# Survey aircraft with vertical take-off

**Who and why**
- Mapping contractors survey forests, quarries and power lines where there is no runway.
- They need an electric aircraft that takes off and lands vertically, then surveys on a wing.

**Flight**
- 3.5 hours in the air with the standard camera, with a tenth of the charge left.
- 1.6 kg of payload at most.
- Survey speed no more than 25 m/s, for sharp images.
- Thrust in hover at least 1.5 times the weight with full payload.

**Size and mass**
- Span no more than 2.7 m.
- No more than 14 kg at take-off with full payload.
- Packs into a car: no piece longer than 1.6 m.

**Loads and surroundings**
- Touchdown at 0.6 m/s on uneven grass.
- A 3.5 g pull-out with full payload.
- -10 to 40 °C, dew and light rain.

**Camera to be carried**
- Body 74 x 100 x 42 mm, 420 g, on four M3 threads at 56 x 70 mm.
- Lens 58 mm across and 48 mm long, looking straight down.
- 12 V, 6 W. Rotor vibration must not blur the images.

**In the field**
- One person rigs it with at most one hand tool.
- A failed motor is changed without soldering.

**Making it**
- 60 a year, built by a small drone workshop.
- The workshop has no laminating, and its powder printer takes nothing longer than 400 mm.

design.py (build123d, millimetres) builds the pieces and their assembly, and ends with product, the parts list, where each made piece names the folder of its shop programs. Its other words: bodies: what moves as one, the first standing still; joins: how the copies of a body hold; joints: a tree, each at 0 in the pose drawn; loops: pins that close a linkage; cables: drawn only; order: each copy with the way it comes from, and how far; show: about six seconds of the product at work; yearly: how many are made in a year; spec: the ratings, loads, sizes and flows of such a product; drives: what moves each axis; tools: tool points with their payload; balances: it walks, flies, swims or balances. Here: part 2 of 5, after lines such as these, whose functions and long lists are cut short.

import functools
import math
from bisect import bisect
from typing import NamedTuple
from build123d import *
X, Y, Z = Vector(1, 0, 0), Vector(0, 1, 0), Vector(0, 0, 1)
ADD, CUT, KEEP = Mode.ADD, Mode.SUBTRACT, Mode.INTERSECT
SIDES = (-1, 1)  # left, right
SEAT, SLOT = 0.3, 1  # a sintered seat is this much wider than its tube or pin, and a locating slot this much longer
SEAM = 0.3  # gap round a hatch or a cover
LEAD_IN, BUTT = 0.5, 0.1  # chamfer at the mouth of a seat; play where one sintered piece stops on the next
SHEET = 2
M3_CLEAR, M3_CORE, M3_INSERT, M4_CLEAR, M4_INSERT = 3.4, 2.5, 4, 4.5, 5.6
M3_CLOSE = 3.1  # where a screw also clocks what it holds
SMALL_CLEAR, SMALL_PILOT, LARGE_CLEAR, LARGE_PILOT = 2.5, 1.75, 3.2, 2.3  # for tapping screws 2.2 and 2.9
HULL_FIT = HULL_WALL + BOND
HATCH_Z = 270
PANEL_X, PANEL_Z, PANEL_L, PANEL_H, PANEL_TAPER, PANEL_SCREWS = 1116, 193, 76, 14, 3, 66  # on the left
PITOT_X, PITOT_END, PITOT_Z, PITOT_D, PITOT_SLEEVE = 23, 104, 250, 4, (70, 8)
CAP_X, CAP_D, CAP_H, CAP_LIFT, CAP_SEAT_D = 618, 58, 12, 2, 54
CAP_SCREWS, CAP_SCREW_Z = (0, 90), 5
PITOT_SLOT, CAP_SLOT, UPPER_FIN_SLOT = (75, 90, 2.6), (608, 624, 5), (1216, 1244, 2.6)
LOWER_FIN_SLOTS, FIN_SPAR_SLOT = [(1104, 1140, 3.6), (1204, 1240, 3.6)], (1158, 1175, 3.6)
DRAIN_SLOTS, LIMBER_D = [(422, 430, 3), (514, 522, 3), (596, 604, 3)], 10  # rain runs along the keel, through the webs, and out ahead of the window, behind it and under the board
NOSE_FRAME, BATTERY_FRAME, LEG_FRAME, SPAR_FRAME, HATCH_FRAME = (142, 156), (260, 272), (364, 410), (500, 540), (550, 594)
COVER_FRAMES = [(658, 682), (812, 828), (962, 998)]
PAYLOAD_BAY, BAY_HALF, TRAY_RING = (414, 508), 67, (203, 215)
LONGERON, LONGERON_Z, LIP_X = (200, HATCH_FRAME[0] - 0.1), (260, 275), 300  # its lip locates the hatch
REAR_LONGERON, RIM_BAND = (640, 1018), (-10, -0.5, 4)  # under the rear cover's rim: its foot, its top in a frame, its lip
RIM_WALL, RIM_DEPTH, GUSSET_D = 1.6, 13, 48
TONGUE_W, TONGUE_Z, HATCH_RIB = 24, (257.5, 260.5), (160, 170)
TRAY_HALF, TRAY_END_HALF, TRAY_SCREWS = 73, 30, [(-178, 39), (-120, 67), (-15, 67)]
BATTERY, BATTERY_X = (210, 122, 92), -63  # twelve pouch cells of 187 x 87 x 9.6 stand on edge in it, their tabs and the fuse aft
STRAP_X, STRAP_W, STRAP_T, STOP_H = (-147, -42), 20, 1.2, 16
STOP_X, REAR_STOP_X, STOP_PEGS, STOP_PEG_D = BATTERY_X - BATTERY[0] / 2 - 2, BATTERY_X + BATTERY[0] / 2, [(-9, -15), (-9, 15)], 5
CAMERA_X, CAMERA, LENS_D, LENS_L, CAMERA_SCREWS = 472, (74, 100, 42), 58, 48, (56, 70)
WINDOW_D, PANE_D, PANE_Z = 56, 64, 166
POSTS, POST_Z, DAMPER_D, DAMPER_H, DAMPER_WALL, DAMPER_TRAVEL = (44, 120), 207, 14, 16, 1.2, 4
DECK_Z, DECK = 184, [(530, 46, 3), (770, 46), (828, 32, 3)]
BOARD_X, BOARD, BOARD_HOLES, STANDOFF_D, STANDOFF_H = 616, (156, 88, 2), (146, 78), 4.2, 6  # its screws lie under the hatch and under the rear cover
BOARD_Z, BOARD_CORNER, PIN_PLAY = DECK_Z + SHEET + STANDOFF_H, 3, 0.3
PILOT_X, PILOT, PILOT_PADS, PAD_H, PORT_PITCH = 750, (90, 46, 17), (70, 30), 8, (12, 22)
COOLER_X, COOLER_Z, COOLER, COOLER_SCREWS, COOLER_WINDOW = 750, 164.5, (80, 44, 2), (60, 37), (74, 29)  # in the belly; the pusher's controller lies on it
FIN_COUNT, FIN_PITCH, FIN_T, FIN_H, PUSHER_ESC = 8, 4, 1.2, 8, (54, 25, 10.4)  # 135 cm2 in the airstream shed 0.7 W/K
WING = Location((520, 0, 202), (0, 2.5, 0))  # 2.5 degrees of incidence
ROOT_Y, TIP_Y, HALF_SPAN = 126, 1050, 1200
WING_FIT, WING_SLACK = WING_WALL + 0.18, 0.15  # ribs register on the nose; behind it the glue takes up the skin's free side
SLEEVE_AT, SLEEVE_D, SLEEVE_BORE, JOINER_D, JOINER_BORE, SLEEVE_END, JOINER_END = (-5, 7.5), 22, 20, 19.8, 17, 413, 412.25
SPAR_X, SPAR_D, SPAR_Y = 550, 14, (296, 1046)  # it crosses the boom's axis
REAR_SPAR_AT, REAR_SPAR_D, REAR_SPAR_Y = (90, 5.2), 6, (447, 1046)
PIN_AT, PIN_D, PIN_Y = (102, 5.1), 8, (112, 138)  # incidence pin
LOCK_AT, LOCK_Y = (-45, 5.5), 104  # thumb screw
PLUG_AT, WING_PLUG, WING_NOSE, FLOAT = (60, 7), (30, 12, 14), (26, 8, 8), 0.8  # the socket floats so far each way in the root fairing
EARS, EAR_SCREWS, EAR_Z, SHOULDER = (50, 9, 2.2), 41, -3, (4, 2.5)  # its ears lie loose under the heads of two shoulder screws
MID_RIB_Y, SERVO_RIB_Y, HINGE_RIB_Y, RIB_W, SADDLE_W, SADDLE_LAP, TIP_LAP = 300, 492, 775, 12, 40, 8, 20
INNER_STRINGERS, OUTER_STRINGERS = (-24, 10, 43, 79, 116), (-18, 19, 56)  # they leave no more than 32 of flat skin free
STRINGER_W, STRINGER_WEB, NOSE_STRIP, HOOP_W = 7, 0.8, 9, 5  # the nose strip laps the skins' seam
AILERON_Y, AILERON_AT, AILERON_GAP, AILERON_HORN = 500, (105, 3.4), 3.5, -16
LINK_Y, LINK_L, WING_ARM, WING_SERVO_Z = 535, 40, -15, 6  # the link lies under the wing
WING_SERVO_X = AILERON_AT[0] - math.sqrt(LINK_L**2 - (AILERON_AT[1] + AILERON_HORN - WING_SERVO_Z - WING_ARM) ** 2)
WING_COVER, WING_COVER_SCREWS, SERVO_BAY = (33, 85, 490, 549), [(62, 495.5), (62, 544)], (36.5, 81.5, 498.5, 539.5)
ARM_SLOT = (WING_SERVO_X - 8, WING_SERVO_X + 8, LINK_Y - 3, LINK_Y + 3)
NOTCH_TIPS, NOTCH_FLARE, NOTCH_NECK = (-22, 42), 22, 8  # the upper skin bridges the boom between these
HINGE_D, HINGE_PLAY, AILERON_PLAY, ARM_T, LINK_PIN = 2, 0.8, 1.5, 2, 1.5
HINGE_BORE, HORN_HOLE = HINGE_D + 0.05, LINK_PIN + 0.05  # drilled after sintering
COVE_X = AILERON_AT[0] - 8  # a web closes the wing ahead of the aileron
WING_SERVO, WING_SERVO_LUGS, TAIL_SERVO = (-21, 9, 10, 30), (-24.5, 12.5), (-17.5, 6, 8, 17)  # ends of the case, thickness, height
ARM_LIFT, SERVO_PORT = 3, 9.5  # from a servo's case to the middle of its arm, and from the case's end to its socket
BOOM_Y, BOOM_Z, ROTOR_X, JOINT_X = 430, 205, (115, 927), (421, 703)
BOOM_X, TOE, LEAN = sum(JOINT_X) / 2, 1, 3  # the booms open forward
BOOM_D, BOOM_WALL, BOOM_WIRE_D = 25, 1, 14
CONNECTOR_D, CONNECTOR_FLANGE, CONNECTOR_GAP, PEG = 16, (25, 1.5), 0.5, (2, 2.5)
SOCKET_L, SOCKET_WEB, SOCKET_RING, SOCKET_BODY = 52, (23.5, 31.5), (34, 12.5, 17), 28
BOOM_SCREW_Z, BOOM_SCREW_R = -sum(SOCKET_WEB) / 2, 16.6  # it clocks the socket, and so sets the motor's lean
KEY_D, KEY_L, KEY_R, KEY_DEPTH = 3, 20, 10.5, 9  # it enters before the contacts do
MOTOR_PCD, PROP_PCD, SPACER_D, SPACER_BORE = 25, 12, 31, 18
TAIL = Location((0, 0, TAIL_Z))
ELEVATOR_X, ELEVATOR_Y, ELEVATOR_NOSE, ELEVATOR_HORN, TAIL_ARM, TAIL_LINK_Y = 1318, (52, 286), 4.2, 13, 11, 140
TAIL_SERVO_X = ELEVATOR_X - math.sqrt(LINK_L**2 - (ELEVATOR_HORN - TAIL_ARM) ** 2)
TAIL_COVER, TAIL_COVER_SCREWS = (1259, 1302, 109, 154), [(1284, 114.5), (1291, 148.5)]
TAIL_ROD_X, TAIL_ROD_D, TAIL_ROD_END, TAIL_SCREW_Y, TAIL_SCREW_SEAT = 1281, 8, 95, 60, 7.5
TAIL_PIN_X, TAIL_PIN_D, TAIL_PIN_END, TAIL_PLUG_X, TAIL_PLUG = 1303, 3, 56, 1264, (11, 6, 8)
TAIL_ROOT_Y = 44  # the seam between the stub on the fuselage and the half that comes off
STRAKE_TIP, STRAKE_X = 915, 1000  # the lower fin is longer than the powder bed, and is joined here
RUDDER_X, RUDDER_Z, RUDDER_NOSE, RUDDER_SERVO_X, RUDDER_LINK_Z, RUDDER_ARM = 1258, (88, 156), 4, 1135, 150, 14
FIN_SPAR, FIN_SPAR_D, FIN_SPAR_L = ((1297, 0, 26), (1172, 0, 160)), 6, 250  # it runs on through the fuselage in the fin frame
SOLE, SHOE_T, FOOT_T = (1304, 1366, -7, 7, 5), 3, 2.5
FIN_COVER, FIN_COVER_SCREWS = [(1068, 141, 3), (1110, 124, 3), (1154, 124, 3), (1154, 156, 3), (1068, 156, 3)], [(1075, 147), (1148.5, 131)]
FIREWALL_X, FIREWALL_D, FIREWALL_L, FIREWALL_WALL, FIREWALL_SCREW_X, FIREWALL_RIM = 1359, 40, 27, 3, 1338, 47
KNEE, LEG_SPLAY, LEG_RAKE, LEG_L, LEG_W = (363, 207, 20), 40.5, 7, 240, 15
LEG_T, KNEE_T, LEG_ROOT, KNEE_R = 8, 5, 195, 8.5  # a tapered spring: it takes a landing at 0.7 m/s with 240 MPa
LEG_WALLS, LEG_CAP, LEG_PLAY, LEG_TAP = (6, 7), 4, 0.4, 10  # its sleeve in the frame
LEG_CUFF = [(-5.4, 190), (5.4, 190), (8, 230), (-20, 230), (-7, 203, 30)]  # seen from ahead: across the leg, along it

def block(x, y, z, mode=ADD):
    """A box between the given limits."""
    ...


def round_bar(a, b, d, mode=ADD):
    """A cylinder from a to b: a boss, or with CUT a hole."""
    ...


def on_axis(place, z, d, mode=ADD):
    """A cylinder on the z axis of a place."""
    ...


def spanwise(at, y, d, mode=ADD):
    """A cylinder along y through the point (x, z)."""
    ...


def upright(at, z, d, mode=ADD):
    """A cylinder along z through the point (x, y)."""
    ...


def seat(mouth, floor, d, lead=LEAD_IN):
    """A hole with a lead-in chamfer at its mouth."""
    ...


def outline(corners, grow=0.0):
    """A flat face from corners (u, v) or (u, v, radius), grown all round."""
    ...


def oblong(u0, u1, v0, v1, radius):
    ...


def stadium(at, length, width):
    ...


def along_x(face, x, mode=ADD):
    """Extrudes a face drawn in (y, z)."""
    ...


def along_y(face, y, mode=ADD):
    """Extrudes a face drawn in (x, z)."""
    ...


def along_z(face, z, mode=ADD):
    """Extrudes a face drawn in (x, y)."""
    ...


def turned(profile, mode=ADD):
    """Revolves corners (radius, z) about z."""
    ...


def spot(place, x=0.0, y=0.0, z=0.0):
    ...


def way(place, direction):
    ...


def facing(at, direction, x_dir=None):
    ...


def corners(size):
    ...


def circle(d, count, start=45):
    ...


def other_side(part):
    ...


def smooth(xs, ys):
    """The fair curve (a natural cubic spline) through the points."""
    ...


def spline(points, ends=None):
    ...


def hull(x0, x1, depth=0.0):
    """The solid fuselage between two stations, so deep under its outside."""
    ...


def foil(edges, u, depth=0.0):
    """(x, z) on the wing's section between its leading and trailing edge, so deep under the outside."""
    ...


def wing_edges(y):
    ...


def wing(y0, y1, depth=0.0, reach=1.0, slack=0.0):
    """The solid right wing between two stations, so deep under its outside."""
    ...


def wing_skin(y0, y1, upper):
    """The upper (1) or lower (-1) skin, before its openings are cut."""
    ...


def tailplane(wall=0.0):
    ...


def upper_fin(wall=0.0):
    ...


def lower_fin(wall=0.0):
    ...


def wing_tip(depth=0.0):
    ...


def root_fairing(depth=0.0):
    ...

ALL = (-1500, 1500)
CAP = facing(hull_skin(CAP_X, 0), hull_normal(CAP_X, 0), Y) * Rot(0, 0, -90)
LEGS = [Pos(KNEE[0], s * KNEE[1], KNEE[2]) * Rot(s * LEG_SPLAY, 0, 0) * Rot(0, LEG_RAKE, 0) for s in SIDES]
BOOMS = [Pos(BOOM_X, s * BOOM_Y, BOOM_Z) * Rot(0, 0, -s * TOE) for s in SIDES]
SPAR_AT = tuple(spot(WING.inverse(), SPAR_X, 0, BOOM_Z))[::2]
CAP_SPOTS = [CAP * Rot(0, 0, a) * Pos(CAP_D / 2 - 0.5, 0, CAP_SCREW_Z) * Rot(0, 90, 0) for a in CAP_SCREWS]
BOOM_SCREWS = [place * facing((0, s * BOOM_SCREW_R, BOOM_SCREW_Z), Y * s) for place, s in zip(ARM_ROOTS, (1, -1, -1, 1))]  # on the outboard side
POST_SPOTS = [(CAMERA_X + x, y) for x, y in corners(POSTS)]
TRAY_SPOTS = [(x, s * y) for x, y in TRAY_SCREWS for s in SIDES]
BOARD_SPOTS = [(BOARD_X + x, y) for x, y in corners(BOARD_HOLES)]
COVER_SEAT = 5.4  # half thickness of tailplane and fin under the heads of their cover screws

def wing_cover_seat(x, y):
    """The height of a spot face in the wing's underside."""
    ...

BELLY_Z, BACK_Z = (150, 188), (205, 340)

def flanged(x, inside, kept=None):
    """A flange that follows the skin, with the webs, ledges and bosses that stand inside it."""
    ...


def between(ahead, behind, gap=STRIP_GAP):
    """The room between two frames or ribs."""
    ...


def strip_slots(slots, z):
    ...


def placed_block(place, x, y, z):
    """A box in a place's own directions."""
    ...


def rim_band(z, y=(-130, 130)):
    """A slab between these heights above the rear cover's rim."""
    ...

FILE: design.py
@functools.cache
def make_right_longeron():
    with BuildPart() as room:
        add(hull(LONGERON[0] - 1, LONGERON[1] + 1, HULL_FIT + 1.3))
        block(ALL, ALL, (0, LONGERON_Z[0] + 1.4), CUT)
    with BuildPart() as rail:
        block(ALL, (40, 130), LONGERON_Z)
        add(hull(*LONGERON, HULL_FIT), mode=KEEP)
        add(room.part, mode=CUT)
        add(hull(LONGERON[0] - 2, LONGERON[1] + 2, 9), mode=CUT)
        block((0, LIP_X), ALL, (HATCH_Z - 0.5, 400), CUT)
    return rail.part


def make_left_longeron():
    return other_side(make_right_longeron())


@functools.cache
def make_right_rear_longeron():
    """An angle under the rim of the opening, which a landing on the fin puts in compression. The cover lies on its lip."""
    (x0, x1), (foot, top, lip) = REAR_LONGERON, RIM_BAND
    with BuildPart() as room:
        add(hull(x0 - 1, x1 + 1, HULL_FIT + RIM_WALL))
        add(rim_band((foot - 1, foot + RIM_WALL)), mode=CUT)
    with BuildPart() as rail:
        add(rim_band((top, lip), (1, 130)))
        for x in ((0, COVER_FRAMES[0][1]), COVER_FRAMES[1], (COVER_FRAMES[2][0], 1400)):
            block((x[0] - SEAM, x[1] + SEAM), ALL, ALL, CUT)
        add(rim_band((foot, top), (1, 130)))
        add(hull(x0, x1, HULL_FIT), mode=KEEP)
        add(room.part, mode=CUT)
        add(hull(x0 - 2, x1 + 2, RIM_DEPTH), mode=CUT)
    return rail.part


def make_left_rear_longeron():
    return other_side(make_right_rear_longeron())


def make_hatch_tongue():
    x = HATCH_RIB[0]
    with BuildPart() as inside:
        block((x - 2, x + 3), ALL, ALL)
    with BuildPart() as rib:
        flanged(HATCH_RIB, inside.part)
        block(ALL, ALL, (0, HATCH_Z + 1.5), CUT)
        block((x, x + 3), (-TONGUE_W / 2, TONGUE_W / 2), (TONGUE_Z[0], HATCH_Z + 3))
        tip = NOSE_FRAME[0] - 1.5
        along_y(outline([(x + 1, TONGUE_Z[0]), (x + 1, TONGUE_Z[1]), (tip + 1, TONGUE_Z[1]), (tip, TONGUE_Z[0] + 1.2), (tip, TONGUE_Z[0])]), (-TONGUE_W / 2, TONGUE_W / 2))
    return rib.part


def make_payload_bay():
    with BuildPart() as inside:
        upright((CAMERA_X, 0), (150, PANE_Z + 2), PANE_D + 4)  # flush with the pane, so that no water stands on it
        for s in SIDES:
            block(ALL, (s * POSTS[1] / 2 - 0.7, s * POSTS[1] / 2 + 0.7), (150, 186))
        for at in POST_SPOTS:
            upright(at, (150, POST_Z), 9)
    with BuildPart() as bay:
        flanged(PAYLOAD_BAY, inside.part)
        block(ALL, (-BAY_HALF, BAY_HALF), (150, POST_Z + 5), KEEP)
        strip_slots(DRAIN_SLOTS[:1], BELLY_Z)
        upright((CAMERA_X, 0), (150, 180), WINDOW_D + 2, CUT)
        upright((CAMERA_X, 0), (PANE_Z, 180), PANE_D + 0.6, CUT)
        for at in POST_SPOTS:
            upright(at, (POST_Z - 8, POST_Z), M3_INSERT, CUT)
    return bay.part


# ================================================================ flat plates
def both_sides(half):
    return [*half, *((x, -y, *r) for x, y, *r in reversed(half))]


def plate(edge, thick, holes=(), slots=()):
    with BuildPart() as part:
        along_z(outline(edge), (0, thick))
        for at, d in holes:
            upright(at, (0, thick), d, CUT)
        for slot in slots:
            along_z(outline(slot), (0, thick), CUT)
    return part.part


def make_battery_tray():
    """The straps go round it and the battery."""
    strap = BATTERY[1] / 2 + STRAP_T / 2
    edge = both_sides([(STOP_X - 17, 43, 5), (-162, 68, 8), (-140, TRAY_HALF, 30), (-8, TRAY_HALF, 4), (-1, TRAY_END_HALF, 5), (REAR_STOP_X - 0.3, TRAY_END_HALF, 3)])
    slots = [oblong(x - STRAP_W / 2 - 0.6, x + STRAP_W / 2 + 0.6, s * strap - 1.6, s * strap + 1.6, 0.5) for x in STRAP_X for s in SIDES]
    windows = [oblong(*x, s * 29 - 22, s * 29 + 22, 6) for x in ((-160, -130), (-108, -58)) for s in SIDES]
    return plate(edge, SHEET, [*((at, LARGE_CLEAR + 0.3) for at in TRAY_SPOTS), *(((STOP_X + x, y), STOP_PEG_D + SEAT) for x, y in STOP_PEGS)], slots + windows)


def make_battery_stop():
    """An angle, pegged and bonded on the tray ahead of the battery."""
    half = TRAY_END_HALF
    with BuildPart() as stop:
        along_y(outline([(0, 0), (0, STOP_H, 1), (-2.5, STOP_H, 1), (-2.5, 2, 1.5), (-16, 2), (-16, 0)]), (-half, half))
        for y in (1 - half, 0, half - 1):
            along_y(outline([(-1, 1), (-1, STOP_H - 1), (-15, 1)]), (y - 1, y + 1))
        for at in STOP_PEGS:
            upright(at, (-SHEET, 1), STOP_PEG_D)
    return stop.part


def make_avionics_deck():
    windows = [oblong(BOARD_X - 60, BOARD_X + 36, -30, 30, 8), oblong(PILOT_X - 24, PILOT_X + 24, -18, 18, 6)]
    return plate(both_sides(DECK), SHEET, [(at, STANDOFF_D) for at in BOARD_SPOTS], windows)


def make_payload_plate():
    holes = [((0, 0), LENS_D + 3), *((at, M3_CLEAR) for at in corners(POSTS) + corners(CAMERA_SCREWS))]
    long, wide = LENS_D / 2 + 7, POSTS[1] / 2 + 6
    return plate(oblong(-long, long, -wide, wide, 6), SHEET, holes)


def make_side_panel():
    return plate(oblong(-PANEL_L / 2, PANEL_L / 2, -PANEL_H / 2, PANEL_H / 2, 2.7), SHEET, [((s * PANEL_SCREWS / 2, 0), SMALL_CLEAR) for s in SIDES])


def cooler_section():
    """Corners (y, z) of the heat-sink profile, its fins down."""
    _, wide, base = COOLER
    fins = [(FIN_PITCH * (k - (FIN_COUNT - 1) / 2) + u * FIN_T / 2, -base - v * FIN_H) for k in range(FIN_COUNT) for u, v in ((-1, 0), (-1, 1), (1, 1), (1, 0))]
    return [(wide / 2, 0), (-wide / 2, 0), (-wide / 2, -base), *fins, (wide / 2, -base)]


def make_cooling_plate():
    """The pusher's controller is bonded to its back by its wide face, and comes out with it."""
    with BuildPart() as sink:
        along_x(outline(cooler_section()), (-COOLER[0] / 2, COOLER[0] / 2))
        for at in corners(COOLER_SCREWS):
            upright(at, (-COOLER[2], 0), SMALL_CLEAR, CUT)
    return sink.part


def make_power_board():
    sockets = [(BATTERY_JOINT, BATTERY_CONNECTOR), *((place, XT60) for place in OUTLETS)]
    pins = [(tuple(spot(place, x, y) - X * BOARD_X)[:2], kind.tail + PIN_PLAY) for place, kind in sockets for x, y, _ in kind.pins]
    return plate(oblong(-BOARD[0] / 2, BOARD[0] / 2, -BOARD[1] / 2, BOARD[1] / 2, BOARD_CORNER), BOARD[2], [*((at, 3.2) for at in corners(BOARD_HOLES)), *pins])


# ================================================================ fittings on the skin
OUTSIDE = -0.12  # the glue line under them


def make_pitot_sleeve():
    x, d = PITOT_SLEEVE
    with BuildPart() as stem:
        turned([(PITOT_D / 2 + SEAT / 2, 0), (PITOT_D / 2 + 1, 0), (d / 2, 6), (d / 2 + 1.5, 30), (PITOT_D / 2 + SEAT / 2, 30)])
    with BuildPart() as sleeve:
        add(stem.part.moved(facing((x, 0, PITOT_Z), X, -Z)))
        add(hull(x - 12, x + 40, OUTSIDE), mode=CUT)
    return sleeve.part


def make_antenna_seat():
    with BuildPart() as seat:
        upright((0, 0), (-12, CAP_LIFT + 6), CAP_SEAT_D)
        upright((0, 0), (CAP_LIFT, 20), CAP_SEAT_D - 3.5, CUT)
        for a in CAP_SCREWS:
            add(placed_block(Rot(0, 0, a), (18, CAP_SEAT_D / 2 - 1), (-3, 3), (0, CAP_LIFT + 6)))
        for place in CAP_SPOTS:
            on_axis(CAP.inverse() * place, (-9, 0), SMALL_PILOT, CUT)
        upright((0, 0), (-12, 10), 12, CUT)  # for the lead and its plug
        add(hull(CAP_X - 40, CAP_X + 40, OUTSIDE).moved(CAP.inverse()), mode=CUT)
    return seat.part


def make_antenna_cap():
    r, bore, top = CAP_D / 2, (CAP_SEAT_D + SEAT) / 2, CAP_LIFT + CAP_H
    with BuildPart() as cap:
        turned([(0, top), (r, top, 5.5), (r, CAP_LIFT), (bore + 0.5, CAP_LIFT), (bore, CAP_LIFT + 0.5), (bore, CAP_LIFT + 6), (bore - 1.5, CAP_LIFT + 6), (bore - 1.5, top - 1.3, 3), (0, top - 1.3)])
        for place in CAP_SPOTS:
            on_axis(CAP.inverse() * place, (-4.5, 2), SMALL_CLEAR, CUT)
            on_axis(CAP.inverse() * place, (0, 2), 4.6, CUT)
    return cap.part


@functools.cache
def make_right_root_fairing():
    play, floor = 2 * FLOAT + 0.2, ROOT_Y + EAR_Z - SHOULDER[1]
    with BuildPart() as room:
        add(root_fairing(1.3))
        for at, d in ((SLEEVE_AT, SLEEVE_D + 4), (PIN_AT, PIN_D + 5), (LOCK_AT, 9)):
            spanwise(at, (60, 130), d, CUT)
        along_y(stadium(PLUG_AT, EARS[0] + play + 2.6, WING_PLUG[1] + play + 2.6), (floor - 6, 130), CUT)
    with BuildPart() as fairing:
        add(root_fairing())
        add(room.part, mode=CUT)
        add(hull(410, 720, OUTSIDE).moved(WING.inverse()), mode=CUT)
        tube_seats((ROOT_Y, 60), SLEEVE_TUBE)
        along_y(stadium(PIN_AT, PIN_D + SEAT + SLOT, PIN_D + SEAT), (60, 130), CUT)
        spanwise(LOCK_AT, (60, 130), M4_CLEAR, CUT)
        along_y(stadium(PLUG_AT, WING_PLUG[0] + play, WING_PLUG[1] + play), (60, 130), CUT)
        along_y(stadium(PLUG_AT, EARS[0] + play, EARS[1] + play), (floor, 130), CUT)
        for s in SIDES:
            spanwise((PLUG_AT[0] + s * EAR_SCREWS / 2, PLUG_AT[1]), (floor - 7, floor), M3_INSERT, CUT)
    return fairing.part


def make_left_root_fairing():
    return other_side(make_right_root_fairing())


# ================================================================ legs
def make_leg():
    """Flat, in its front view: x along the leg from the knee, the foot turned down."""
    splay, half, slim = math.radians(LEG_SPLAY), LEG_T / 2, KNEE_T / 2
    down, across = Vector(-math.cos(splay), -math.sin(splay)), Vector(-math.sin(splay), math.cos(splay))
    tilt = math.radians(LEG_RAKE)
    fall = math.cos(splay) ** 2 * math.cos(tilt) + math.sin(splay) ** 2
    foot = (KNEE[2] - LEG_W / 2 * math.sin(tilt) * math.cos(splay)) / fall
    mitre = slim * math.tan(splay / 2)
    toe = [tuple(down * foot + across * side * slim)[:2] + (slim - 0.5,) for side in (1, -1)]
    with BuildPart() as leg:
        along_z(outline([(LEG_L, half, 1), (LEG_ROOT, half, 200), (-mitre, slim, KNEE_R + KNEE_T), *toe, (mitre, -slim, KNEE_R), (LEG_ROOT, -half, 200), (LEG_L, -half, 1)]), (-LEG_W / 2, LEG_W / 2))
        round_bar((LEG_L - LEG_TAP, 0, 0), (LEG_L, 0, 0), 3, CUT)
        round_bar((LEG_L - LEG_TAP - 2.5, 0, 0), (LEG_L, 0, 0), M3_CORE, CUT)
    return leg.part


@functools.cache
def make_right_leg_cuff():
    deep, wide = (LEG_W + LEG_PLAY) / 2, (LEG_T + LEG_PLAY) / 2
    with BuildPart() as cuff:
        along_x(outline(LEG_CUFF), (-deep - 1.4, deep + 1.4))
        block((-deep, deep), (-wide, wide), (0, LEG_L), CUT)
        add(hull(*LEG_FRAME, OUTSIDE).moved(LEGS[1].inverse()), mode=CUT)
    return cuff.part


def make_left_leg_cuff():
    return other_side(make_right_leg_cuff())


# ================================================================ wing
SADDLE_Y = (BOOM_Y - SADDLE_W / 2, BOOM_Y + SADDLE_W / 2)
SKIN_Y, INNER_SKIN_Y, OUTER_SKIN_Y = (ROOT_Y + 0.2, TIP_Y - 0.2), (ROOT_Y + 0.2, SADDLE_Y[0] - 0.2), (SADDLE_Y[1] + 0.2, TIP_Y - 0.2)
AILERON_CUT = [(AILERON_AT[0] - AILERON_GAP, TIP_Y + 10), (AILERON_AT[0] - AILERON_GAP, AILERON_Y - 2, 2.2), (175, AILERON_Y - 2), (175, TIP_Y + 10)]


def boom_notch(end):
    """Where the boom's saddle comes through the upper skin: 0 ahead, 1 behind."""
    tip, out, half = NOTCH_TIPS[end], (-1, 1)[end], SADDLE_W / 2 + 0.2
    side = [(tip, NOTCH_NECK, 3), (tip + out * NOTCH_FLARE, half, 3), ((-90, 175)[end], half)]
    return [(x, BOOM_Y + y, *r) for x, y, *r in both_sides(side)]


def skin(y, upper, openings):
    with BuildPart() as part:
        add(wing_skin(*y, upper))
        for opening in openings.values():
            along_z(outline(opening), (-20, 40), CUT)
    return part.part


UPPER_OPENINGS = {"front of the saddle": boom_notch(0), "rear of the saddle": boom_notch(1), "aileron": AILERON_CUT}
OUTER_OPENINGS = {"servo cover": oblong(*WING_COVER, 3), "aileron": AILERON_CUT}


@functools.cache
def make_right_upper_skin():
    return skin(SKIN_Y, 1, UPPER_OPENINGS)


@functools.cache
def make_right_inner_skin():
    return skin(INNER_SKIN_Y, -1, {})


@functools.cache
def make_right_outer_skin():
    return skin(OUTER_SKIN_Y, -1, OUTER_OPENINGS)


RIB_FLANGE, RIB_WEB, RIB_REACH = 0.9, 1.2, 0.91


def rib_room(y, inside):
    with BuildPart() as room:
        add(wing(y[0] - 1, y[1] + 1, WING_FIT + RIB_FLANGE, RIB_REACH - 0.05, WING_SLACK))
        add(inside, mode=CUT)
    return room.part


def rib(y, inside):
    """A flange that follows the skins, with the web and bosses that stand inside it."""
    add(wing(*y, WING_FIT, RIB_REACH, WING_SLACK))
    add(rib_room(y, inside), mode=CUT)


def rib_web(y0, y1):
    block((-100, 180), (y0, y1), (-20, 40))


def tube_bosses(y, *tubes):
    for at, d in tubes:
        spanwise(at, y, d + 2.6)


def tube_seats(y, *tubes):
    """The tubes enter at the first station."""
    for (x, z), d in tubes:
        seat((x, y[0], z), (x, y[1], z), d + SEAT)


def stringer_webs(y, stations):
    for x in stations:
        block((x - STRINGER_WEB / 2, x + STRINGER_WEB / 2), y, (-20, 40))


def cove_web(y):
    block((COVE_X - STRINGER_WEB, COVE_X + 1), y, (-20, 40))


def open_bay(y, stations, end=None):
    """Takes the flange away between two stations, but for the nose strip, the stringers and what lies behind the end."""
    fronts = [[wing_edges(v)[0] + NOSE_STRIP for v in y], *([x + STRINGER_W / 2] * 2 for x in stations)]
    backs = [x - STRINGER_W / 2 for x in stations] + [end] * bool(end)
    windows = [outline([(a, y[0]), (back, y[0]), (back, y[1]), (b, y[1])]) for (a, b), back in zip(fronts, backs)]
    extrude([Plane.XY.offset(-20) * window for window in windows], 60, dir=Z, mode=CUT)


def open_hoop(end):
    """The spar lies close on the lower skin, so the hoop at a rib's outer end is open under it."""
    block((SPAR_AT[0] - 5, SPAR_AT[0] + 5), (end - HOOP_W - 1, end + 2), (-20, 0), CUT)


SLEEVE_TUBE, SPAR_TUBE, REAR_TUBE = (SLEEVE_AT, SLEEVE_D), (SPAR_AT, SPAR_D), (REAR_SPAR_AT, REAR_SPAR_D)
# Along the span each piece stops on the one before it: root rib, middle rib, saddle, servo rib, hinge rib, tip
ROOT_SPAN, SADDLE_SPAN, TIP_SPAN = (ROOT_Y, ROOT_Y + RIB_W), (SADDLE_Y[0] - SADDLE_LAP, SADDLE_Y[1] + SADDLE_LAP), (TIP_Y - TIP_LAP, TIP_Y + 1)
HINGE_SPAN = (HINGE_RIB_Y - RIB_W / 2, TIP_SPAN[0] - BUTT)
MIDDLE_SPAN, SERVO_SPAN = between(ROOT_SPAN, SADDLE_SPAN, BUTT), between(SADDLE_SPAN, HINGE_SPAN, BUTT)


@functools.cache
def make_right_root_rib():
    y = ROOT_SPAN
    past = (y[0] - 2, y[1] + 2)
    with BuildPart() as inside:
        rib_web(past[0], ROOT_Y + 2)
        tube_bosses(past, SLEEVE_TUBE, (PIN_AT, PIN_D), (LOCK_AT, M4_INSERT + 3))
        along_y(stadium(PLUG_AT, WING_PLUG[0] + 2.6, WING_PLUG[1] + 2.6), past)
    with BuildPart() as part:
        rib(y, inside.part)
        tube_seats((y[1], past[0]), SLEEVE_TUBE)
        tube_seats((y[0], past[1]), (PIN_AT, PIN_D))
        spanwise(LOCK_AT, past, M4_INSERT, CUT)
        along_y(stadium(PLUG_AT, WING_PLUG[0] + SEAT, WING_PLUG[1] + SEAT), past, CUT)
    return part.part


@functools.cache
def make_right_middle_rib():
    """A rib with the stringers of the inner wing. The spar bottoms in it."""
    span, y = MIDDLE_SPAN, (MID_RIB_Y - RIB_W / 2, MID_RIB_Y + RIB_W / 2)
    past = (y[0] - 2, y[1] + 2)
    with BuildPart() as inside:
        rib_web(y[0], y[0] + RIB_WEB)
        tube_bosses(y, SLEEVE_TUBE, SPAR_TUBE)
        stringer_webs((span[0] - 2, span[1] + 2), INNER_STRINGERS)
    with BuildPart() as part:
        rib(span, inside.part)
        for bay in ((span[0] + HOOP_W, y[0]), (y[1], span[1] - HOOP_W)):
            open_bay(bay, INNER_STRINGERS, 180)
        tube_seats((y[1], past[0]), SLEEVE_TUBE)
        tube_seats((y[1], SPAR_Y[0]), SPAR_TUBE)
        along_y(stadium(PLUG_AT, WING_PLUG[0], WING_PLUG[1] + 4), past, CUT)  # for the wires
        spanwise((-38, 6), past, 12, CUT)
    return part.part


POD_END = (JOINT_X[1] - JOINT_X[0]) / 2 - SOCKET_RING[2]
BOOM_END = (JOINT_X[1] - JOINT_X[0]) / 2 - SOCKET_WEB[1]
SADDLE_SCREWS = [WING.inverse() * place for place in BOOM_SCREWS[1::2]]


POD_WAIST = smooth([0, 45, 80, POD_END], [13.8, 14, 15.4, 16.5])  # the radius of the boom's fairing
BLEND = [(68, 1.5), (88, 4), (108, 7), (130, 10), (151, 12)]  # x, and how far the blend climbs from the wing


def boom_blend(axis):
    """The fillet in which the boom's fairing runs out on the wing's back."""
    (lead, trail), along, sections = wing_edges(BOOM_Y), way(axis, Z), []
    for x, high in BLEND:
        run = (x - axis.position.X) / along.X
        middle, z = spot(axis, 0, 0, run), foil((lead, trail), math.sqrt((x - lead) / (trail - lead)))[1]
        neck, flanks = math.sqrt((POD_WAIST(run) - 0.3) ** 2 - (z + high - middle.Z) ** 2), []
        for s in SIDES:
            toe, top = Vector(x, BOOM_Y + s * (SADDLE_W / 2 - 0.3), z - 0.3), Vector(x, middle.Y + s * neck, z + high)
            flanks.append(spline([toe, (toe + top) * 0.4 + Vector(x, top.Y, toe.Z) * 0.2, top]))
        sections.append(Wire([*flanks, *(Edge.make_line(flanks[0] @ t, flanks[1] @ t) for t in (0, 1))]))
    return Solid.make_loft(sections)

@functools.cache
def make_right_saddle():
    """The wing's section at the boom, with the boom's fairing through it."""
    y, axis = SADDLE_SPAN, WING.inverse() * BOOMS[1] * Rot(0, 90, 0)
    past, fore, aft = (y[0] - 2, y[1] + 2), *NOTCH_TIPS
    with BuildPart() as pod:
        with BuildSketch(Plane.XZ) as profile:
            with BuildLine():
                curve = Spline(*[(POD_WAIST(abs(z)), z) for z in (POD_END * k / 6 for k in range(-6, 7))])
                Polyline(curve @ 1, (0, POD_END), (0, -POD_END), curve @ 0)
            make_face()
        revolve(profile.sketch, Axis.Z)
    fairing = pod.part.moved(axis * Rot(0, 0, 180))
    with BuildPart() as inside:
        rib_web(BOOM_Y - 5, BOOM_Y + 5)
        tube_bosses((past[0], BOOM_Y), SLEEVE_TUBE)
        tube_bosses(past, SPAR_TUBE)
        tube_bosses((BOOM_Y, past[1]), REAR_TUBE)
    flare = (SADDLE_W / 2 - NOTCH_NECK + 6) / (SADDLE_W / 2 + 0.2 - NOTCH_NECK) * NOTCH_FLARE
    bridge = [(fore - flare, SADDLE_W / 2 + 6), (fore, NOTCH_NECK, 3), (fore, -NOTCH_NECK, 3), (fore - flare, -SADDLE_W / 2 - 6),
              (aft + flare, -SADDLE_W / 2 - 6), (aft, -NOTCH_NECK, 3), (aft, NOTCH_NECK, 3), (aft + flare, SADDLE_W / 2 + 6)]
    with BuildPart() as saddle:
        add(wing(*SADDLE_Y))
        along_z(outline([(x, BOOM_Y + v, *r) for x, v, *r in bridge], SEAM), (6, 40), CUT)
        add(wing(*y, WING_FIT, RIB_REACH, WING_SLACK))
        add(rib_room(y, inside.part), mode=CUT)
        add(fairing)
        add(boom_blend(axis))
        for screw in SADDLE_SCREWS:
            on_axis(screw, (-2, 0), 7)
            on_axis(screw, (-5, 0), M3_CLOSE, CUT)
        on_axis(axis, (-POD_END - 1, POD_END + 1), BOOM_D + SEAT, CUT)
        for end in SIDES:
            seat(spot(axis, 0, 0, end * POD_END), spot(axis, 0, 0, end * (POD_END + SOCKET_RING[2] - SOCKET_L - 0.5)), SOCKET_BODY + SEAT)
        tube_seats((y[0], SLEEVE_END), SLEEVE_TUBE)
        tube_seats((y[1], past[0]), SPAR_TUBE)
        tube_seats((y[1], REAR_SPAR_Y[0]), REAR_TUBE)
        spanwise(BOOM_WIRE_AT, SADDLE_Y, BOOM_WIRE_D, CUT)
    return saddle.part


BOOM_WIRE_X = 580
BOOM_WIRE_AT = tuple(spot(WING.inverse(), BOOM_WIRE_X, 0, BOOM_Z))[::2]
SERVO_RIB_SPAN = (SERVO_RIB_Y - RIB_W / 2, AILERON_Y - 2.2)
WING_SERVO_LUG_SPOTS = [(WING_SERVO_X + x, LINK_Y - ARM_LIFT - WING_SERVO[3] / 2) for x in WING_SERVO_LUGS]


@functools.cache
def make_right_servo_rib():
    """A rib with the aileron servo's frame, the inner hinge, and the stringers and the closing web out to the hinge rib."""
    span, y, frame_end = SERVO_SPAN, SERVO_RIB_SPAN, WING_COVER[3] + 3
    past, through, cove = (span[0] - 2, span[1] + 2), (y[0] - 1, y[0] + 3), COVE_X - STRINGER_W
    with BuildPart() as inside:
        rib_web(y[0], y[0] + RIB_WEB)
        tube_bosses(y, SPAR_TUBE, REAR_TUBE, (AILERON_AT, HINGE_D + 2))
        stringer_webs(past, OUTER_STRINGERS[:2])
        stringer_webs((WING_COVER[3] - 1, past[1]), OUTER_STRINGERS[2:])
        cove_web(past)
        for at in WING_COVER_SCREWS:
            upright(at, (-20, 40), 6.5)
        for at in WING_SERVO_LUG_SPOTS:
            upright(at, (WING_SERVO_Z + 1, 40), 6)
    with BuildPart() as part:
        rib(span, inside.part)
        for bay in ((past[0], y[0]), (y[1], past[1])):
            block((COVE_X, 180), bay, ALL, CUT)
        open_bay((span[0] + HOOP_W, y[0]), OUTER_STRINGERS[:2], cove)
        open_bay((y[1], frame_end), OUTER_STRINGERS[:2])
        open_bay((frame_end, span[1] - HOOP_W), OUTER_STRINGERS, cove)
        open_hoop(span[1])
        along_z(outline(oblong(*SERVO_BAY, 1)), (-20, 1), CUT)
        tube_seats((y[0], y[1] + 1), SPAR_TUBE, REAR_TUBE)
        seat(*((AILERON_AT[0], v, AILERON_AT[1]) for v in (y[1], y[0] - 1)), HINGE_BORE)
        for at, d in (((53, 7), 12), ((-33, 5), 10), ((0, 7), 16)):  # the first is for the servo's lead
            spanwise(at, through, d, CUT)
        for at in WING_COVER_SCREWS:
            upright(at, (-20, 5), SMALL_PILOT, CUT)
        for at in WING_SERVO_LUG_SPOTS:
            upright(at, (0, WING_SERVO_Z + 6.5), SMALL_PILOT, CUT)
    return part.part


LUG_Y = (HINGE_RIB_Y - 2, HINGE_RIB_Y + 2)


@functools.cache
def make_right_hinge_rib():
    """A rib with the middle hinge, and the stringers and the closing web out to the tip."""
    span, y, (x, z) = HINGE_SPAN, (HINGE_RIB_Y - RIB_W / 2, HINGE_RIB_Y + RIB_W / 2), AILERON_AT
    past, through = (span[0] - 2, span[1] + 2), (y[0] - 2, y[1])
    with BuildPart() as inside:
        rib_web(HINGE_RIB_Y - RIB_WEB / 2, HINGE_RIB_Y + RIB_WEB / 2)
        tube_bosses(through, SPAR_TUBE)
        block((REAR_SPAR_AT[0] - 5, 180), through, ALL)
        stringer_webs(past, OUTER_STRINGERS[1:])
        cove_web(past)
    with BuildPart() as part:
        rib(span, inside.part)
        block((COVE_X, 180), ALL, ALL, CUT)
        open_bay((y[1], span[1] - HOOP_W), OUTER_STRINGERS[1:], COVE_X - STRINGER_W)
        open_hoop(span[1])
        along_y(outline([(x - 10, z - 3.2), (x + 3.2, z - 3.2, 3), (x + 3.2, z + 3.2, 3), (x - 10, z + 4.5)]), LUG_Y)
        tube_seats((y[0], y[1] + 1), SPAR_TUBE, REAR_TUBE)
        seat((x, LUG_Y[1], z), (x, y[0], z), HINGE_BORE)
        for at, d in (((-14, 5), 12), ((5, 6), 14), ((47, 7), 10), ((70, 6), 12)):
            spanwise(at, through, d, CUT)
    return part.part


TIP_BEARING, WIRE_EXIT = (TIP_Y, TIP_Y + 9), (1120, 1165)  # the hinge wire is drawn out under the tip


@functools.cache
def make_right_wing_tip():
    """The spars slide in it, with room at their ends: the skins grow with heat, and carbon does not."""
    y, floor, (x, z) = TIP_SPAN, TIP_Y - 0.5, AILERON_AT
    with BuildPart() as inside:
        tube_bosses((y[0] - 2, TIP_Y + 3), SPAR_TUBE)
        block((REAR_SPAR_AT[0] - 5, 180), (y[0] - 2, TIP_Y + 3), ALL)
    with BuildPart() as spigot:
        add(wing(*y, WING_FIT, RIB_REACH, WING_SLACK))
        block((COVE_X, 180), ALL, ALL, CUT)
    with BuildPart() as room:
        add(wing_tip(1.1))
        block(ALL, (0, TIP_Y + 2), ALL, CUT)
        for boss in (TIP_BEARING, WIRE_EXIT):
            spanwise(AILERON_AT, boss, HINGE_D + 4, CUT)
    with BuildPart() as tip:
        add(wing_tip())
        add(spigot.part)
        add(room.part, mode=CUT)
        add(rib_room((y[0], TIP_Y - 3), inside.part), mode=CUT)
        tube_seats((y[0], floor), SPAR_TUBE, REAR_TUBE)
        block((SPAR_AT[0] - 3, SPAR_AT[0] + 3), (y[0] - 2, floor), (-20, 0), CUT)  # the spar lies close on the lower skin
        seat((x, TIP_BEARING[1], z), (x, TIP_Y - 1, z), HINGE_BORE)
        spanwise(AILERON_AT, (WIRE_EXIT[0] - 1, WIRE_EXIT[1]), HINGE_D + SEAT, CUT)
        for u in (4, 56):  # lets the powder out
            spanwise((u, 6), (TIP_Y - 4, TIP_Y + 4), 10, CUT)
    return tip.part


SURFACE_WALL, END_WALL, AILERON_NOSE = 0.9, 5, (5.8, 4.4)


def horn(hinge, reach):
    """The outline of a control horn, its hole so far across from the hinge."""
    x, v, out = *hinge, math.copysign(1, reach)
    return outline([(x + 2.5, v + out * 4.4), (x + 20, v + out * 2.6), (x + 1.8, v + reach + out * 2.4, 2), (x - 3.6, v + reach + out * 2.4, 2)])


def aileron(y, hollow):
    x, z = AILERON_AT

    def nose(y0, y1, less):
        r0, r1 = (AILERON_NOSE[0] + (AILERON_NOSE[1] - AILERON_NOSE[0]) * (v - AILERON_Y) / (TIP_Y - AILERON_Y) - less for v in (y0, y1))
        return Solid.make_cone(r0, r1, y1 - y0, Plane((x, y0, z), x_dir=X, z_dir=Y))

    with BuildPart() as room:
        add(wing(*hollow, SURFACE_WALL, 0.97))
        block((-100, x + 1.2), ALL, ALL, CUT)
        add(nose(*hollow, SURFACE_WALL))
    add(wing(*y))
    block((-100, x), ALL, ALL, CUT)
    add(nose(*y, 0))
    add(room.part, mode=CUT)
    spanwise(AILERON_AT, (y[0] - 1, y[1] + 1), HINGE_BORE, CUT)
    block((0, x + 4.5), LUG_NOTCH, ALL, CUT)


AILERON_PEG, AILERON_PEG_D = (AILERON_AT[0] + 10, 2.6), 6
AILERON_ENDS, LUG_NOTCH = (AILERON_Y - 2 + AILERON_PLAY, TIP_Y - AILERON_PLAY), (LUG_Y[0] - AILERON_PLAY, LUG_Y[1] + AILERON_PLAY)


@functools.cache
def make_right_inner_aileron():
    """The aileron is longer than the powder bed, and is joined at its middle hinge."""
    y, hollow = (AILERON_ENDS[0], HINGE_RIB_Y - 0.05), (AILERON_ENDS[0] + END_WALL, LUG_NOTCH[0] - END_WALL)
    with BuildPart() as part:
        aileron(y, hollow)
        along_y(horn(AILERON_AT, AILERON_HORN), (LINK_Y - ARM_T / 2, LINK_Y + ARM_T / 2))
        spanwise((AILERON_AT[0], AILERON_AT[1] + AILERON_HORN), (LINK_Y - 2, LINK_Y + 2), HORN_HOLE, CUT)
        spanwise(AILERON_PEG, (y[0] - 1, hollow[0] + 1), AILERON_PEG_D, CUT)
        tube_seats((y[1], hollow[1] - 1), (AILERON_PEG, AILERON_PEG_D))
    return part.part


@functools.cache
def make_right_outer_aileron():
    y, hollow = (HINGE_RIB_Y + 0.05, AILERON_ENDS[1]), (LUG_NOTCH[1] + END_WALL, AILERON_ENDS[1] - END_WALL)
    with BuildPart() as part:
        aileron(y, hollow)
        spanwise(AILERON_PEG, (y[0] - END_WALL, y[0] + 1), AILERON_PEG_D)
        spanwise(AILERON_PEG, (y[0] - END_WALL - 1, hollow[0] + 1), 4, CUT)
        spanwise(AILERON_PEG, (hollow[1] - 1, y[1] + 1), 4.5, CUT)
    return part.part


@functools.cache
def make_right_servo_cover():
    y = (WING_COVER[2] - 2, WING_COVER[3] + 2)
    with BuildPart() as cover:
        along_z(outline(oblong(*WING_COVER, 3), -SEAM), (-20, 3))
        add(wing(*y), mode=KEEP)
        add(wing(y[0] - 1, y[1] + 1, WING_FIT, RIB_REACH, WING_SLACK), mode=CUT)
        along_z(outline(oblong(*ARM_SLOT, 2)), (-20, 3), CUT)
        for at in WING_COVER_SCREWS:
            upright(at, (-20, 3), SMALL_CLEAR, CUT)
            upright(at, (-20, wing_cover_seat(*at)), 4.8, CUT)
    return cover.part


def make_left_upper_skin():
    return other_side(make_right_upper_skin())


def make_left_inner_skin():
    return other_side(make_right_inner_skin())


def make_left_outer_skin():
    return other_side(make_right_outer_skin())


def make_left_root_rib():
    return other_side(make_right_root_rib())


def make_left_middle_rib():
    return other_side(make_right_middle_rib())


def make_left_saddle():
    return other_side(make_right_saddle())


def make_left_servo_rib():
    return other_side(make_right_servo_rib())


def make_left_hinge_rib():
    return other_side(make_right_hinge_rib())


def make_left_wing_tip():
    return other_side(make_right_wing_tip())


def make_left_inner_aileron():
    return other_side(make_right_inner_aileron())


def make_left_outer_aileron():
    return other_side(make_right_outer_aileron())


def make_left_servo_cover():
    return other_side(make_right_servo_cover())


# ================================================================ tailplane
TAIL_WALL, TAIL_POCKET = 0.95, (TAIL_SERVO[2] + SEAT) / 2
TAIL_SERVO_Y, TAIL_LEAD_X = TAIL_LINK_Y - ARM_LIFT, TAIL_SERVO_X + TAIL_SERVO[0] + SERVO_PORT


@functools.cache
def make_right_tail_stub():
    """The tailplane's root, bonded on the fuselage. It holds the socket."""
    inboard = (0, TAIL_ROOT_Y + 1)
    with BuildPart() as room:
        add(tailplane(TAIL_WALL))
        block((1200, 1345), (0, TAIL_ROOT_Y - 1.5), ALL, KEEP)
        for x, d in ((TAIL_ROD_X, TAIL_ROD_D), (TAIL_PIN_X, TAIL_PIN_D)):
            spanwise((x, 0), inboard, d + 2.6, CUT)
        along_y(stadium((TAIL_PLUG_X, 0), TAIL_PLUG[0] + 2.6, TAIL_PLUG[1] + 2.6), (TAIL_ROOT_Y - TAIL_PLUG[2], TAIL_ROOT_Y), CUT)
    with BuildPart() as stub:
        add(tailplane())
        block(ALL, (TAIL_ROOT_Y - SEAM / 2, 400), ALL, CUT)
        add(room.part, mode=CUT)
        add(hull(1225, 1380, OUTSIDE).moved(TAIL.inverse()), mode=CUT)
        tube_seats((TAIL_ROOT_Y - SEAM / 2, 0), ((TAIL_ROD_X, 0), TAIL_ROD_D), ((TAIL_PIN_X, 0), TAIL_PIN_D))
        along_y(stadium((TAIL_PLUG_X, 0), TAIL_PLUG[0] + SEAT, TAIL_PLUG[1] + SEAT), inboard, CUT)
    return stub.part


@functools.cache
def make_right_tailplane():
    hinge, gap, root = (ELEVATOR_X, 0), (ELEVATOR_Y[0] - HINGE_PLAY, ELEVATOR_Y[1] + HINGE_PLAY), TAIL_ROOT_Y + SEAM / 2
    with BuildPart() as room:
        add(tailplane(TAIL_WALL))
        block((1200, ELEVATOR_X - 6.2), (TAIL_ROOT_Y + END_WALL, 308), (-20, 20), KEEP)
        spanwise((TAIL_ROD_X, 0), (0, TAIL_ROD_END + 3), TAIL_ROD_D + 2.6, CUT)
        spanwise((TAIL_PIN_X, 0), (0, TAIL_PIN_END + 3), TAIL_PIN_D + 4, CUT)
        upright((TAIL_ROD_X, TAIL_SCREW_Y), (-20, 20), 12, CUT)
        along_z(outline(oblong(*TAIL_COVER, 3), 1.2), (-20, 20), CUT)
        block((1280, 1320), (219, 220.2), ALL, CUT)  # a rib
    with BuildPart() as half:
        add(tailplane())
        add(room.part, mode=CUT)
        block(ALL, (0, root), ALL, CUT)
        block((ELEVATOR_X - 3, 1400), gap, ALL, CUT)
        spanwise(hinge, gap, 2 * ELEVATOR_NOSE + 1.2, CUT)
        seat((ELEVATOR_X, root, 0), (ELEVATOR_X, ELEVATOR_Y[0], 0), HINGE_BORE)
        tube_seats((gap[1], ELEVATOR_WIRE[1]), (hinge, HINGE_D))  # the wire is bonded here alone
        upright((TAIL_ROD_X, TAIL_SCREW_Y), (-TAIL_SCREW_SEAT, -3), 9)
        tube_seats((root, TAIL_ROD_END + 4), ((TAIL_ROD_X, 0), TAIL_ROD_D))
        along_y(stadium((TAIL_PIN_X, 0), TAIL_PIN_D + SEAT + SLOT, TAIL_PIN_D + SEAT), (0, TAIL_PIN_END + 4), CUT)
        upright((TAIL_ROD_X, TAIL_SCREW_Y), (-20, 0), 3 + SLOT, CUT)
        along_y(stadium((TAIL_PLUG_X, 0), TAIL_PLUG[0] + SEAT, TAIL_PLUG[1] + SEAT), (0, root + END_WALL + 1), CUT)
        along_z(outline(oblong(*TAIL_COVER, 3)), (-20, -TAIL_POCKET), CUT)
        block((TAIL_SERVO_X + TAIL_SERVO[0] - SEAT / 2, TAIL_SERVO_X + TAIL_SERVO[1] + SEAT / 2), (TAIL_SERVO_Y - TAIL_SERVO[3] - 0.1, TAIL_LINK_Y + 4), (-20, TAIL_POCKET), CUT)
        block((TAIL_LEAD_X - 3.5, TAIL_LEAD_X + 3.5), (TAIL_SERVO_Y - TAIL_SERVO[3] - 4, TAIL_SERVO_Y), (-20, 2.5), CUT)  # for the servo's plug
        spanwise((TAIL_LEAD_X, 0), (100, TAIL_SERVO_Y - 10), 6.8, CUT)  # and its lead
        for at in TAIL_COVER_SCREWS:
            upright(at, (-20, 2.5), SMALL_PILOT, CUT)
    return half.part


@functools.cache
def make_right_elevator():
    hinge, hollow = (ELEVATOR_X, 0), (ELEVATOR_Y[0] + END_WALL, ELEVATOR_Y[1] - END_WALL)
    with BuildPart() as room:
        add(tailplane(SURFACE_WALL))
        block((ELEVATOR_X + 1.2, 1400), hollow, ALL, KEEP)
        spanwise(hinge, hollow, 2 * (ELEVATOR_NOSE - SURFACE_WALL))
    with BuildPart() as part:
        add(tailplane())
        block((ELEVATOR_X, 1400), ELEVATOR_Y, ALL, KEEP)
        spanwise(hinge, ELEVATOR_Y, 2 * ELEVATOR_NOSE)
        along_y(horn(hinge, -ELEVATOR_HORN), (TAIL_LINK_Y - ARM_T / 2, TAIL_LINK_Y + ARM_T / 2))
        add(room.part, mode=CUT)
        spanwise(hinge, (0, 400), HINGE_BORE, CUT)
        spanwise((ELEVATOR_X + 9, 0), (0, 400), 4.5, CUT)  # lets the powder out
        spanwise((ELEVATOR_X, -ELEVATOR_HORN), (0, 400), HORN_HOLE, CUT)
    return part.part


@functools.cache
def make_right_tail_cover():
    with BuildPart() as cover:
        along_z(outline(oblong(*TAIL_COVER, 3), -SEAM), (-20, -TAIL_POCKET))
        add(tailplane(), mode=KEEP)
        block((TAIL_SERVO_X - 8, TAIL_SERVO_X + 8), (TAIL_LINK_Y - 3.2, TAIL_LINK_Y + 3.2), ALL, CUT)
        for at in TAIL_COVER_SCREWS:
            upright(at, (-20, 0), SMALL_CLEAR, CUT)
            upright(at, (-20, -COVER_SEAT), 4.8, CUT)
    return cover.part


def make_left_tail_stub():
    return other_side(make_right_tail_stub())


def make_left_tailplane():
    return other_side(make_right_tailplane())


def make_left_elevator():
    return other_side(make_right_elevator())


def make_left_tail_cover():
    return other_side(make_right_tail_cover())


TAIL_ROD_CHAMFER = 0.6


def make_tail_rod():
    r, end, edge = TAIL_ROD_D / 2, TAIL_ROD_END, TAIL_ROD_CHAMFER
    with BuildPart() as rod:
        turned([(0, -end), (r - edge, -end), (r, edge - end), (r, end - edge), (r - edge, end), (0, end)])
        for s in SIDES:
            round_bar((-5, 0, s * TAIL_SCREW_Y), (5, 0, s * TAIL_SCREW_Y), 3, CUT)
    return rod.part


# ================================================================ fins
def tab(slot, z, short=0.0):
    """A fin's tongue in its slot in the seam."""
    along_z(outline(oblong(slot[0], slot[1] - short, -slot[2], slot[2], 2.2), -0.4), z)


def make_upper_fin():
    with BuildPart() as room:
        add(upper_fin(1.0))
        along_y(outline([(UPPER_FIN_SLOT[1] + 3, 200), (1322, 200), (1322, 272), (1276, 272), (UPPER_FIN_SLOT[1] + 3, 246)]), (-20, 20), KEEP)
    with BuildPart() as fin:
        add(upper_fin())
        add(room.part, mode=CUT)
        add(hull(1150, 1380, OUTSIDE), mode=CUT)
        tab(UPPER_FIN_SLOT, (212, 222))
    return fin.part


FIN_WALL, FIN_POSTS = 1.0, [(1243, 84), (1205, 124.5), (1270, 55)]  # posts between the skins carry the spar
FIN_ROOM = [(STRAKE_X + 8, 180), (STRAKE_X + 8, 36), (1400, 36), (1400, RUDDER_Z[0] - 9), (RUDDER_X - 6.5, RUDDER_Z[0] - 9), (RUDDER_X - 6.5, 180)]
FIN_SERVO_Z, RUDDER_LEAD_X, RUDDER_HOLLOW = RUDDER_LINK_Z - ARM_LIFT, RUDDER_SERVO_X - 25, RUDDER_LINK_Z - 5
RUDDER_PORT_X, TONGUE_SHORT = RUDDER_SERVO_X + TAIL_SERVO[0] + SERVO_PORT, 6  # the fin goes on along its spar, so its tongues are short of their slots
STRAKE_PEG = ((STRAKE_X - 6, 0, 156), (STRAKE_X + 6, 0, 156))


@functools.cache
def lower_fin_blank():
    with BuildPart() as fin:
        add(lower_fin())
        add(hull(830, 1350, OUTSIDE), mode=CUT)
    return fin.part


def make_lower_fin():
    hinge, gap, (foot, head) = (RUDDER_X, 0), (RUDDER_Z[0] - HINGE_PLAY, RUDDER_Z[1] + HINGE_PLAY), map(Vector, FIN_SPAR)
    bay = (RUDDER_SERVO_X + TAIL_SERVO[0] - SEAT / 2, RUDDER_SERVO_X + TAIL_SERVO[1] + SEAT / 2)
    with BuildPart() as room:  # a hollow between two skins, crossed by posts
        along_y(outline(FIN_ROOM), (-20, 20))
        add(lower_fin(FIN_WALL), mode=KEEP)
        add(hull(990, 1270, OUTSIDE - FIN_WALL), mode=CUT)
        along_y(outline(FIN_COVER, 1.5), (-20, 1.2 - TAIL_POCKET), CUT)
        block(bay, (TAIL_POCKET, 20), (FIN_SERVO_Z - TAIL_SERVO[3], FIN_SERVO_Z), CUT)
        for at, d in (*((at, 9) for at in FIN_POSTS), (tuple(head)[::2], 16), *((at, 6.5) for at in FIN_COVER_SCREWS)):
            spanwise(at, (-20, 20), d, CUT)
    with BuildPart() as fin:
        add(lower_fin_blank())
        block((0, STRAKE_X + 0.05), ALL, ALL, CUT)
        add(room.part, mode=CUT)
        for slot in LOWER_FIN_SLOTS:
            tab(slot, (165.2, 171), TONGUE_SHORT)
        along_z(outline(oblong(*SOLE)), (SHOE_T, SHOE_T + FOOT_T))
        block((RUDDER_X - 3, 1400), ALL, gap, CUT)
        upright(hinge, gap, 2 * RUDDER_NOSE + 1.2, CUT)
        seat((RUDDER_X, 0, gap[0]), (RUDDER_X, 0, RUDDER_WIRE[0]), HINGE_D + SEAT)  # the wire is bonded here alone
        upright(hinge, (RUDDER_Z[1], 180), HINGE_BORE, CUT)
        round_bar(foot, head + (head - foot) * 0.1, FIN_SPAR_D + SEAT, CUT)
        round_bar(*STRAKE_PEG, 5 + SEAT, CUT)
        along_y(outline(FIN_COVER), (-20, -TAIL_POCKET), CUT)
        along_y(outline(oblong(bay[0] - 26, bay[1], FIN_SERVO_Z - 10, RUDDER_LINK_Z + 4, 1)), (-20, 0), CUT)
        block(bay, (-20, TAIL_POCKET), (FIN_SERVO_Z - TAIL_SERVO[3] - 0.1, RUDDER_LINK_Z + 4), CUT)
        block((RUDDER_PORT_X - 3.5, RUDDER_PORT_X + 3.5), (-20, 2.5), (FIN_SERVO_Z - TAIL_SERVO[3] - 4, FIN_SERVO_Z), CUT)  # for the servo's plug
        along_z(outline(oblong(RUDDER_LEAD_X - 3.8, RUDDER_LEAD_X + 3.8, -2.1, 2.1, 1)), (RUDDER_LINK_Z, 180), CUT)  # which comes down through the tongue
        for at in FIN_COVER_SCREWS:
            spanwise(at, (-20, 3), SMALL_PILOT, CUT)
        upright((1285, 0), (70, RUDDER_Z[0] + 5), 5, CUT)  # lets the powder out
    return fin.part


def make_strake():
    with BuildPart() as strake:
        add(lower_fin_blank())
        block((STRAKE_TIP, STRAKE_X - 0.05), ALL, ALL, KEEP)
        round_bar(STRAKE_PEG[0], Vector(STRAKE_PEG[1]) - X, 5)
    return strake.part


def make_rudder():
    hinge = (RUDDER_X, 0)
    with BuildPart() as rudder:
        add(lower_fin())
        block((RUDDER_X, 1400), ALL, RUDDER_Z, KEEP)
        upright(hinge, RUDDER_Z, 2 * RUDDER_NOSE)
        along_z(horn(hinge, -RUDDER_ARM), (RUDDER_LINK_Z - ARM_T / 2, RUDDER_LINK_Z + ARM_T / 2))
        upright(hinge, (0, 200), HINGE_BORE, CUT)
        upright((RUDDER_X, -RUDDER_ARM), (0, 200), HORN_HOLE, CUT)
        along_z(outline([(RUDDER_X + 5, -3.4), (RUDDER_X + 30, -2), (RUDDER_X + 30, 2), (RUDDER_X + 5, 3.4)]), (RUDDER_Z[0], RUDDER_HOLLOW), CUT)
        block((RUDDER_X - 2, RUDDER_X + 6), (-2, 2), (RUDDER_Z[0] + END_WALL, RUDDER_HOLLOW), CUT)  # the wire bears at its ends only
    return rudder.part


def make_fin_cover():
    with BuildPart() as cover:
        along_y(outline(FIN_COVER, -SEAM), (-20, -TAIL_POCKET))
        add(lower_fin(), mode=KEEP)
        block((RUDDER_SERVO_X - 9, RUDDER_SERVO_X + 9), ALL, (RUDDER_LINK_Z - 3.2, RUDDER_LINK_Z + 3.2), CUT)
        for at in FIN_COVER_SCREWS:
            spanwise(at, (-20, 0), SMALL_CLEAR, CUT)
            spanwise(at, (-20, -COVER_SEAT), 4.8, CUT)
    return cover.part


def make_fin_shoe():
    return plate(oblong(*SOLE), SHOE_T)


# ================================================================ turned and milled pieces; they lie along z, the boom and the motor seat along x
def ring(*profile):
    with BuildPart() as part:
        turned(list(profile))
    return part.part


FIREWALL_FLOOR, FIREWALL_LIP, FIREWALL_BORE, FIREWALL_VENT = 3.5, 2.8, 12, 8  # its vents meet the motor's, and pass the leads


def make_firewall():
    r, bore, rim, hole = FIREWALL_D / 2, FIREWALL_D / 2 - FIREWALL_WALL, FIREWALL_RIM / 2, FIREWALL_BORE / 2
    with BuildPart() as cup:
        turned([(hole, 0), (rim - 0.5, 0), (rim, -0.5), (rim, -FIREWALL_LIP), (r, -FIREWALL_LIP), (r, 0.8 - FIREWALL_L), (r - 0.8, -FIREWALL_L),
                (bore, -FIREWALL_L), (bore, -FIREWALL_FLOOR), (hole, -FIREWALL_FLOOR)])
        for at in circle(MOTOR_PCD, 4):
            upright(at, (-FIREWALL_FLOOR, 0), M3_CLEAR, CUT)
        for at in circle(MOTOR_PCD, 4, 0):
            upright(at, (-FIREWALL_FLOOR, 0), FIREWALL_VENT, CUT)
        for x, y in circle(FIREWALL_D + 2, 4):
            z = FIREWALL_SCREW_X - FIREWALL_X
            round_bar((0, 0, z), (x, y, z), 3, CUT)
    return cup.part


BOOM_ACROSS = Vector(-math.sin(math.radians(TOE)), math.cos(math.radians(TOE)))
BOOM_HOLES = [(SPAR_X - BOOM_X, SPAR_D + SEAT), (BOOM_WIRE_X - BOOM_X, BOOM_WIRE_D)]


def make_boom():
    """The spar and the wires cross it square to the fuselage."""
    with BuildPart() as boom:
        round_bar((-BOOM_END, 0, 0), (BOOM_END, 0, 0), BOOM_D)
        round_bar((-BOOM_END, 0, 0), (BOOM_END, 0, 0), BOOM_D - 2 * BOOM_WALL, CUT)
        for x, d in BOOM_HOLES:
            round_bar(X * x - BOOM_ACROSS * BOOM_D, X * x + BOOM_ACROSS * BOOM_D, d, CUT)
    return boom.part


THREAD_L, THREAD_CHAMFER, RELIEF_D, SOCKET_LEAD = 10, 0.7, 32.4, (0.8, 2)
KEY_HOLE, KEY_LEAD, PEG_HOLE, PEG_DEPTH = KEY_D + 0.1, 0.3, PEG[0] + 0.1, 4
BOOM_SEAT_D, CONNECTOR_SEAT_D = BOOM_D + 0.1, CONNECTOR_D + 0.1


def socket_screw(angle):
    """A place on the socket's axis that points out through a screw's hole."""
    return Rot(0, 0, angle) * facing((0, 0, BOOM_SCREW_Z), X)
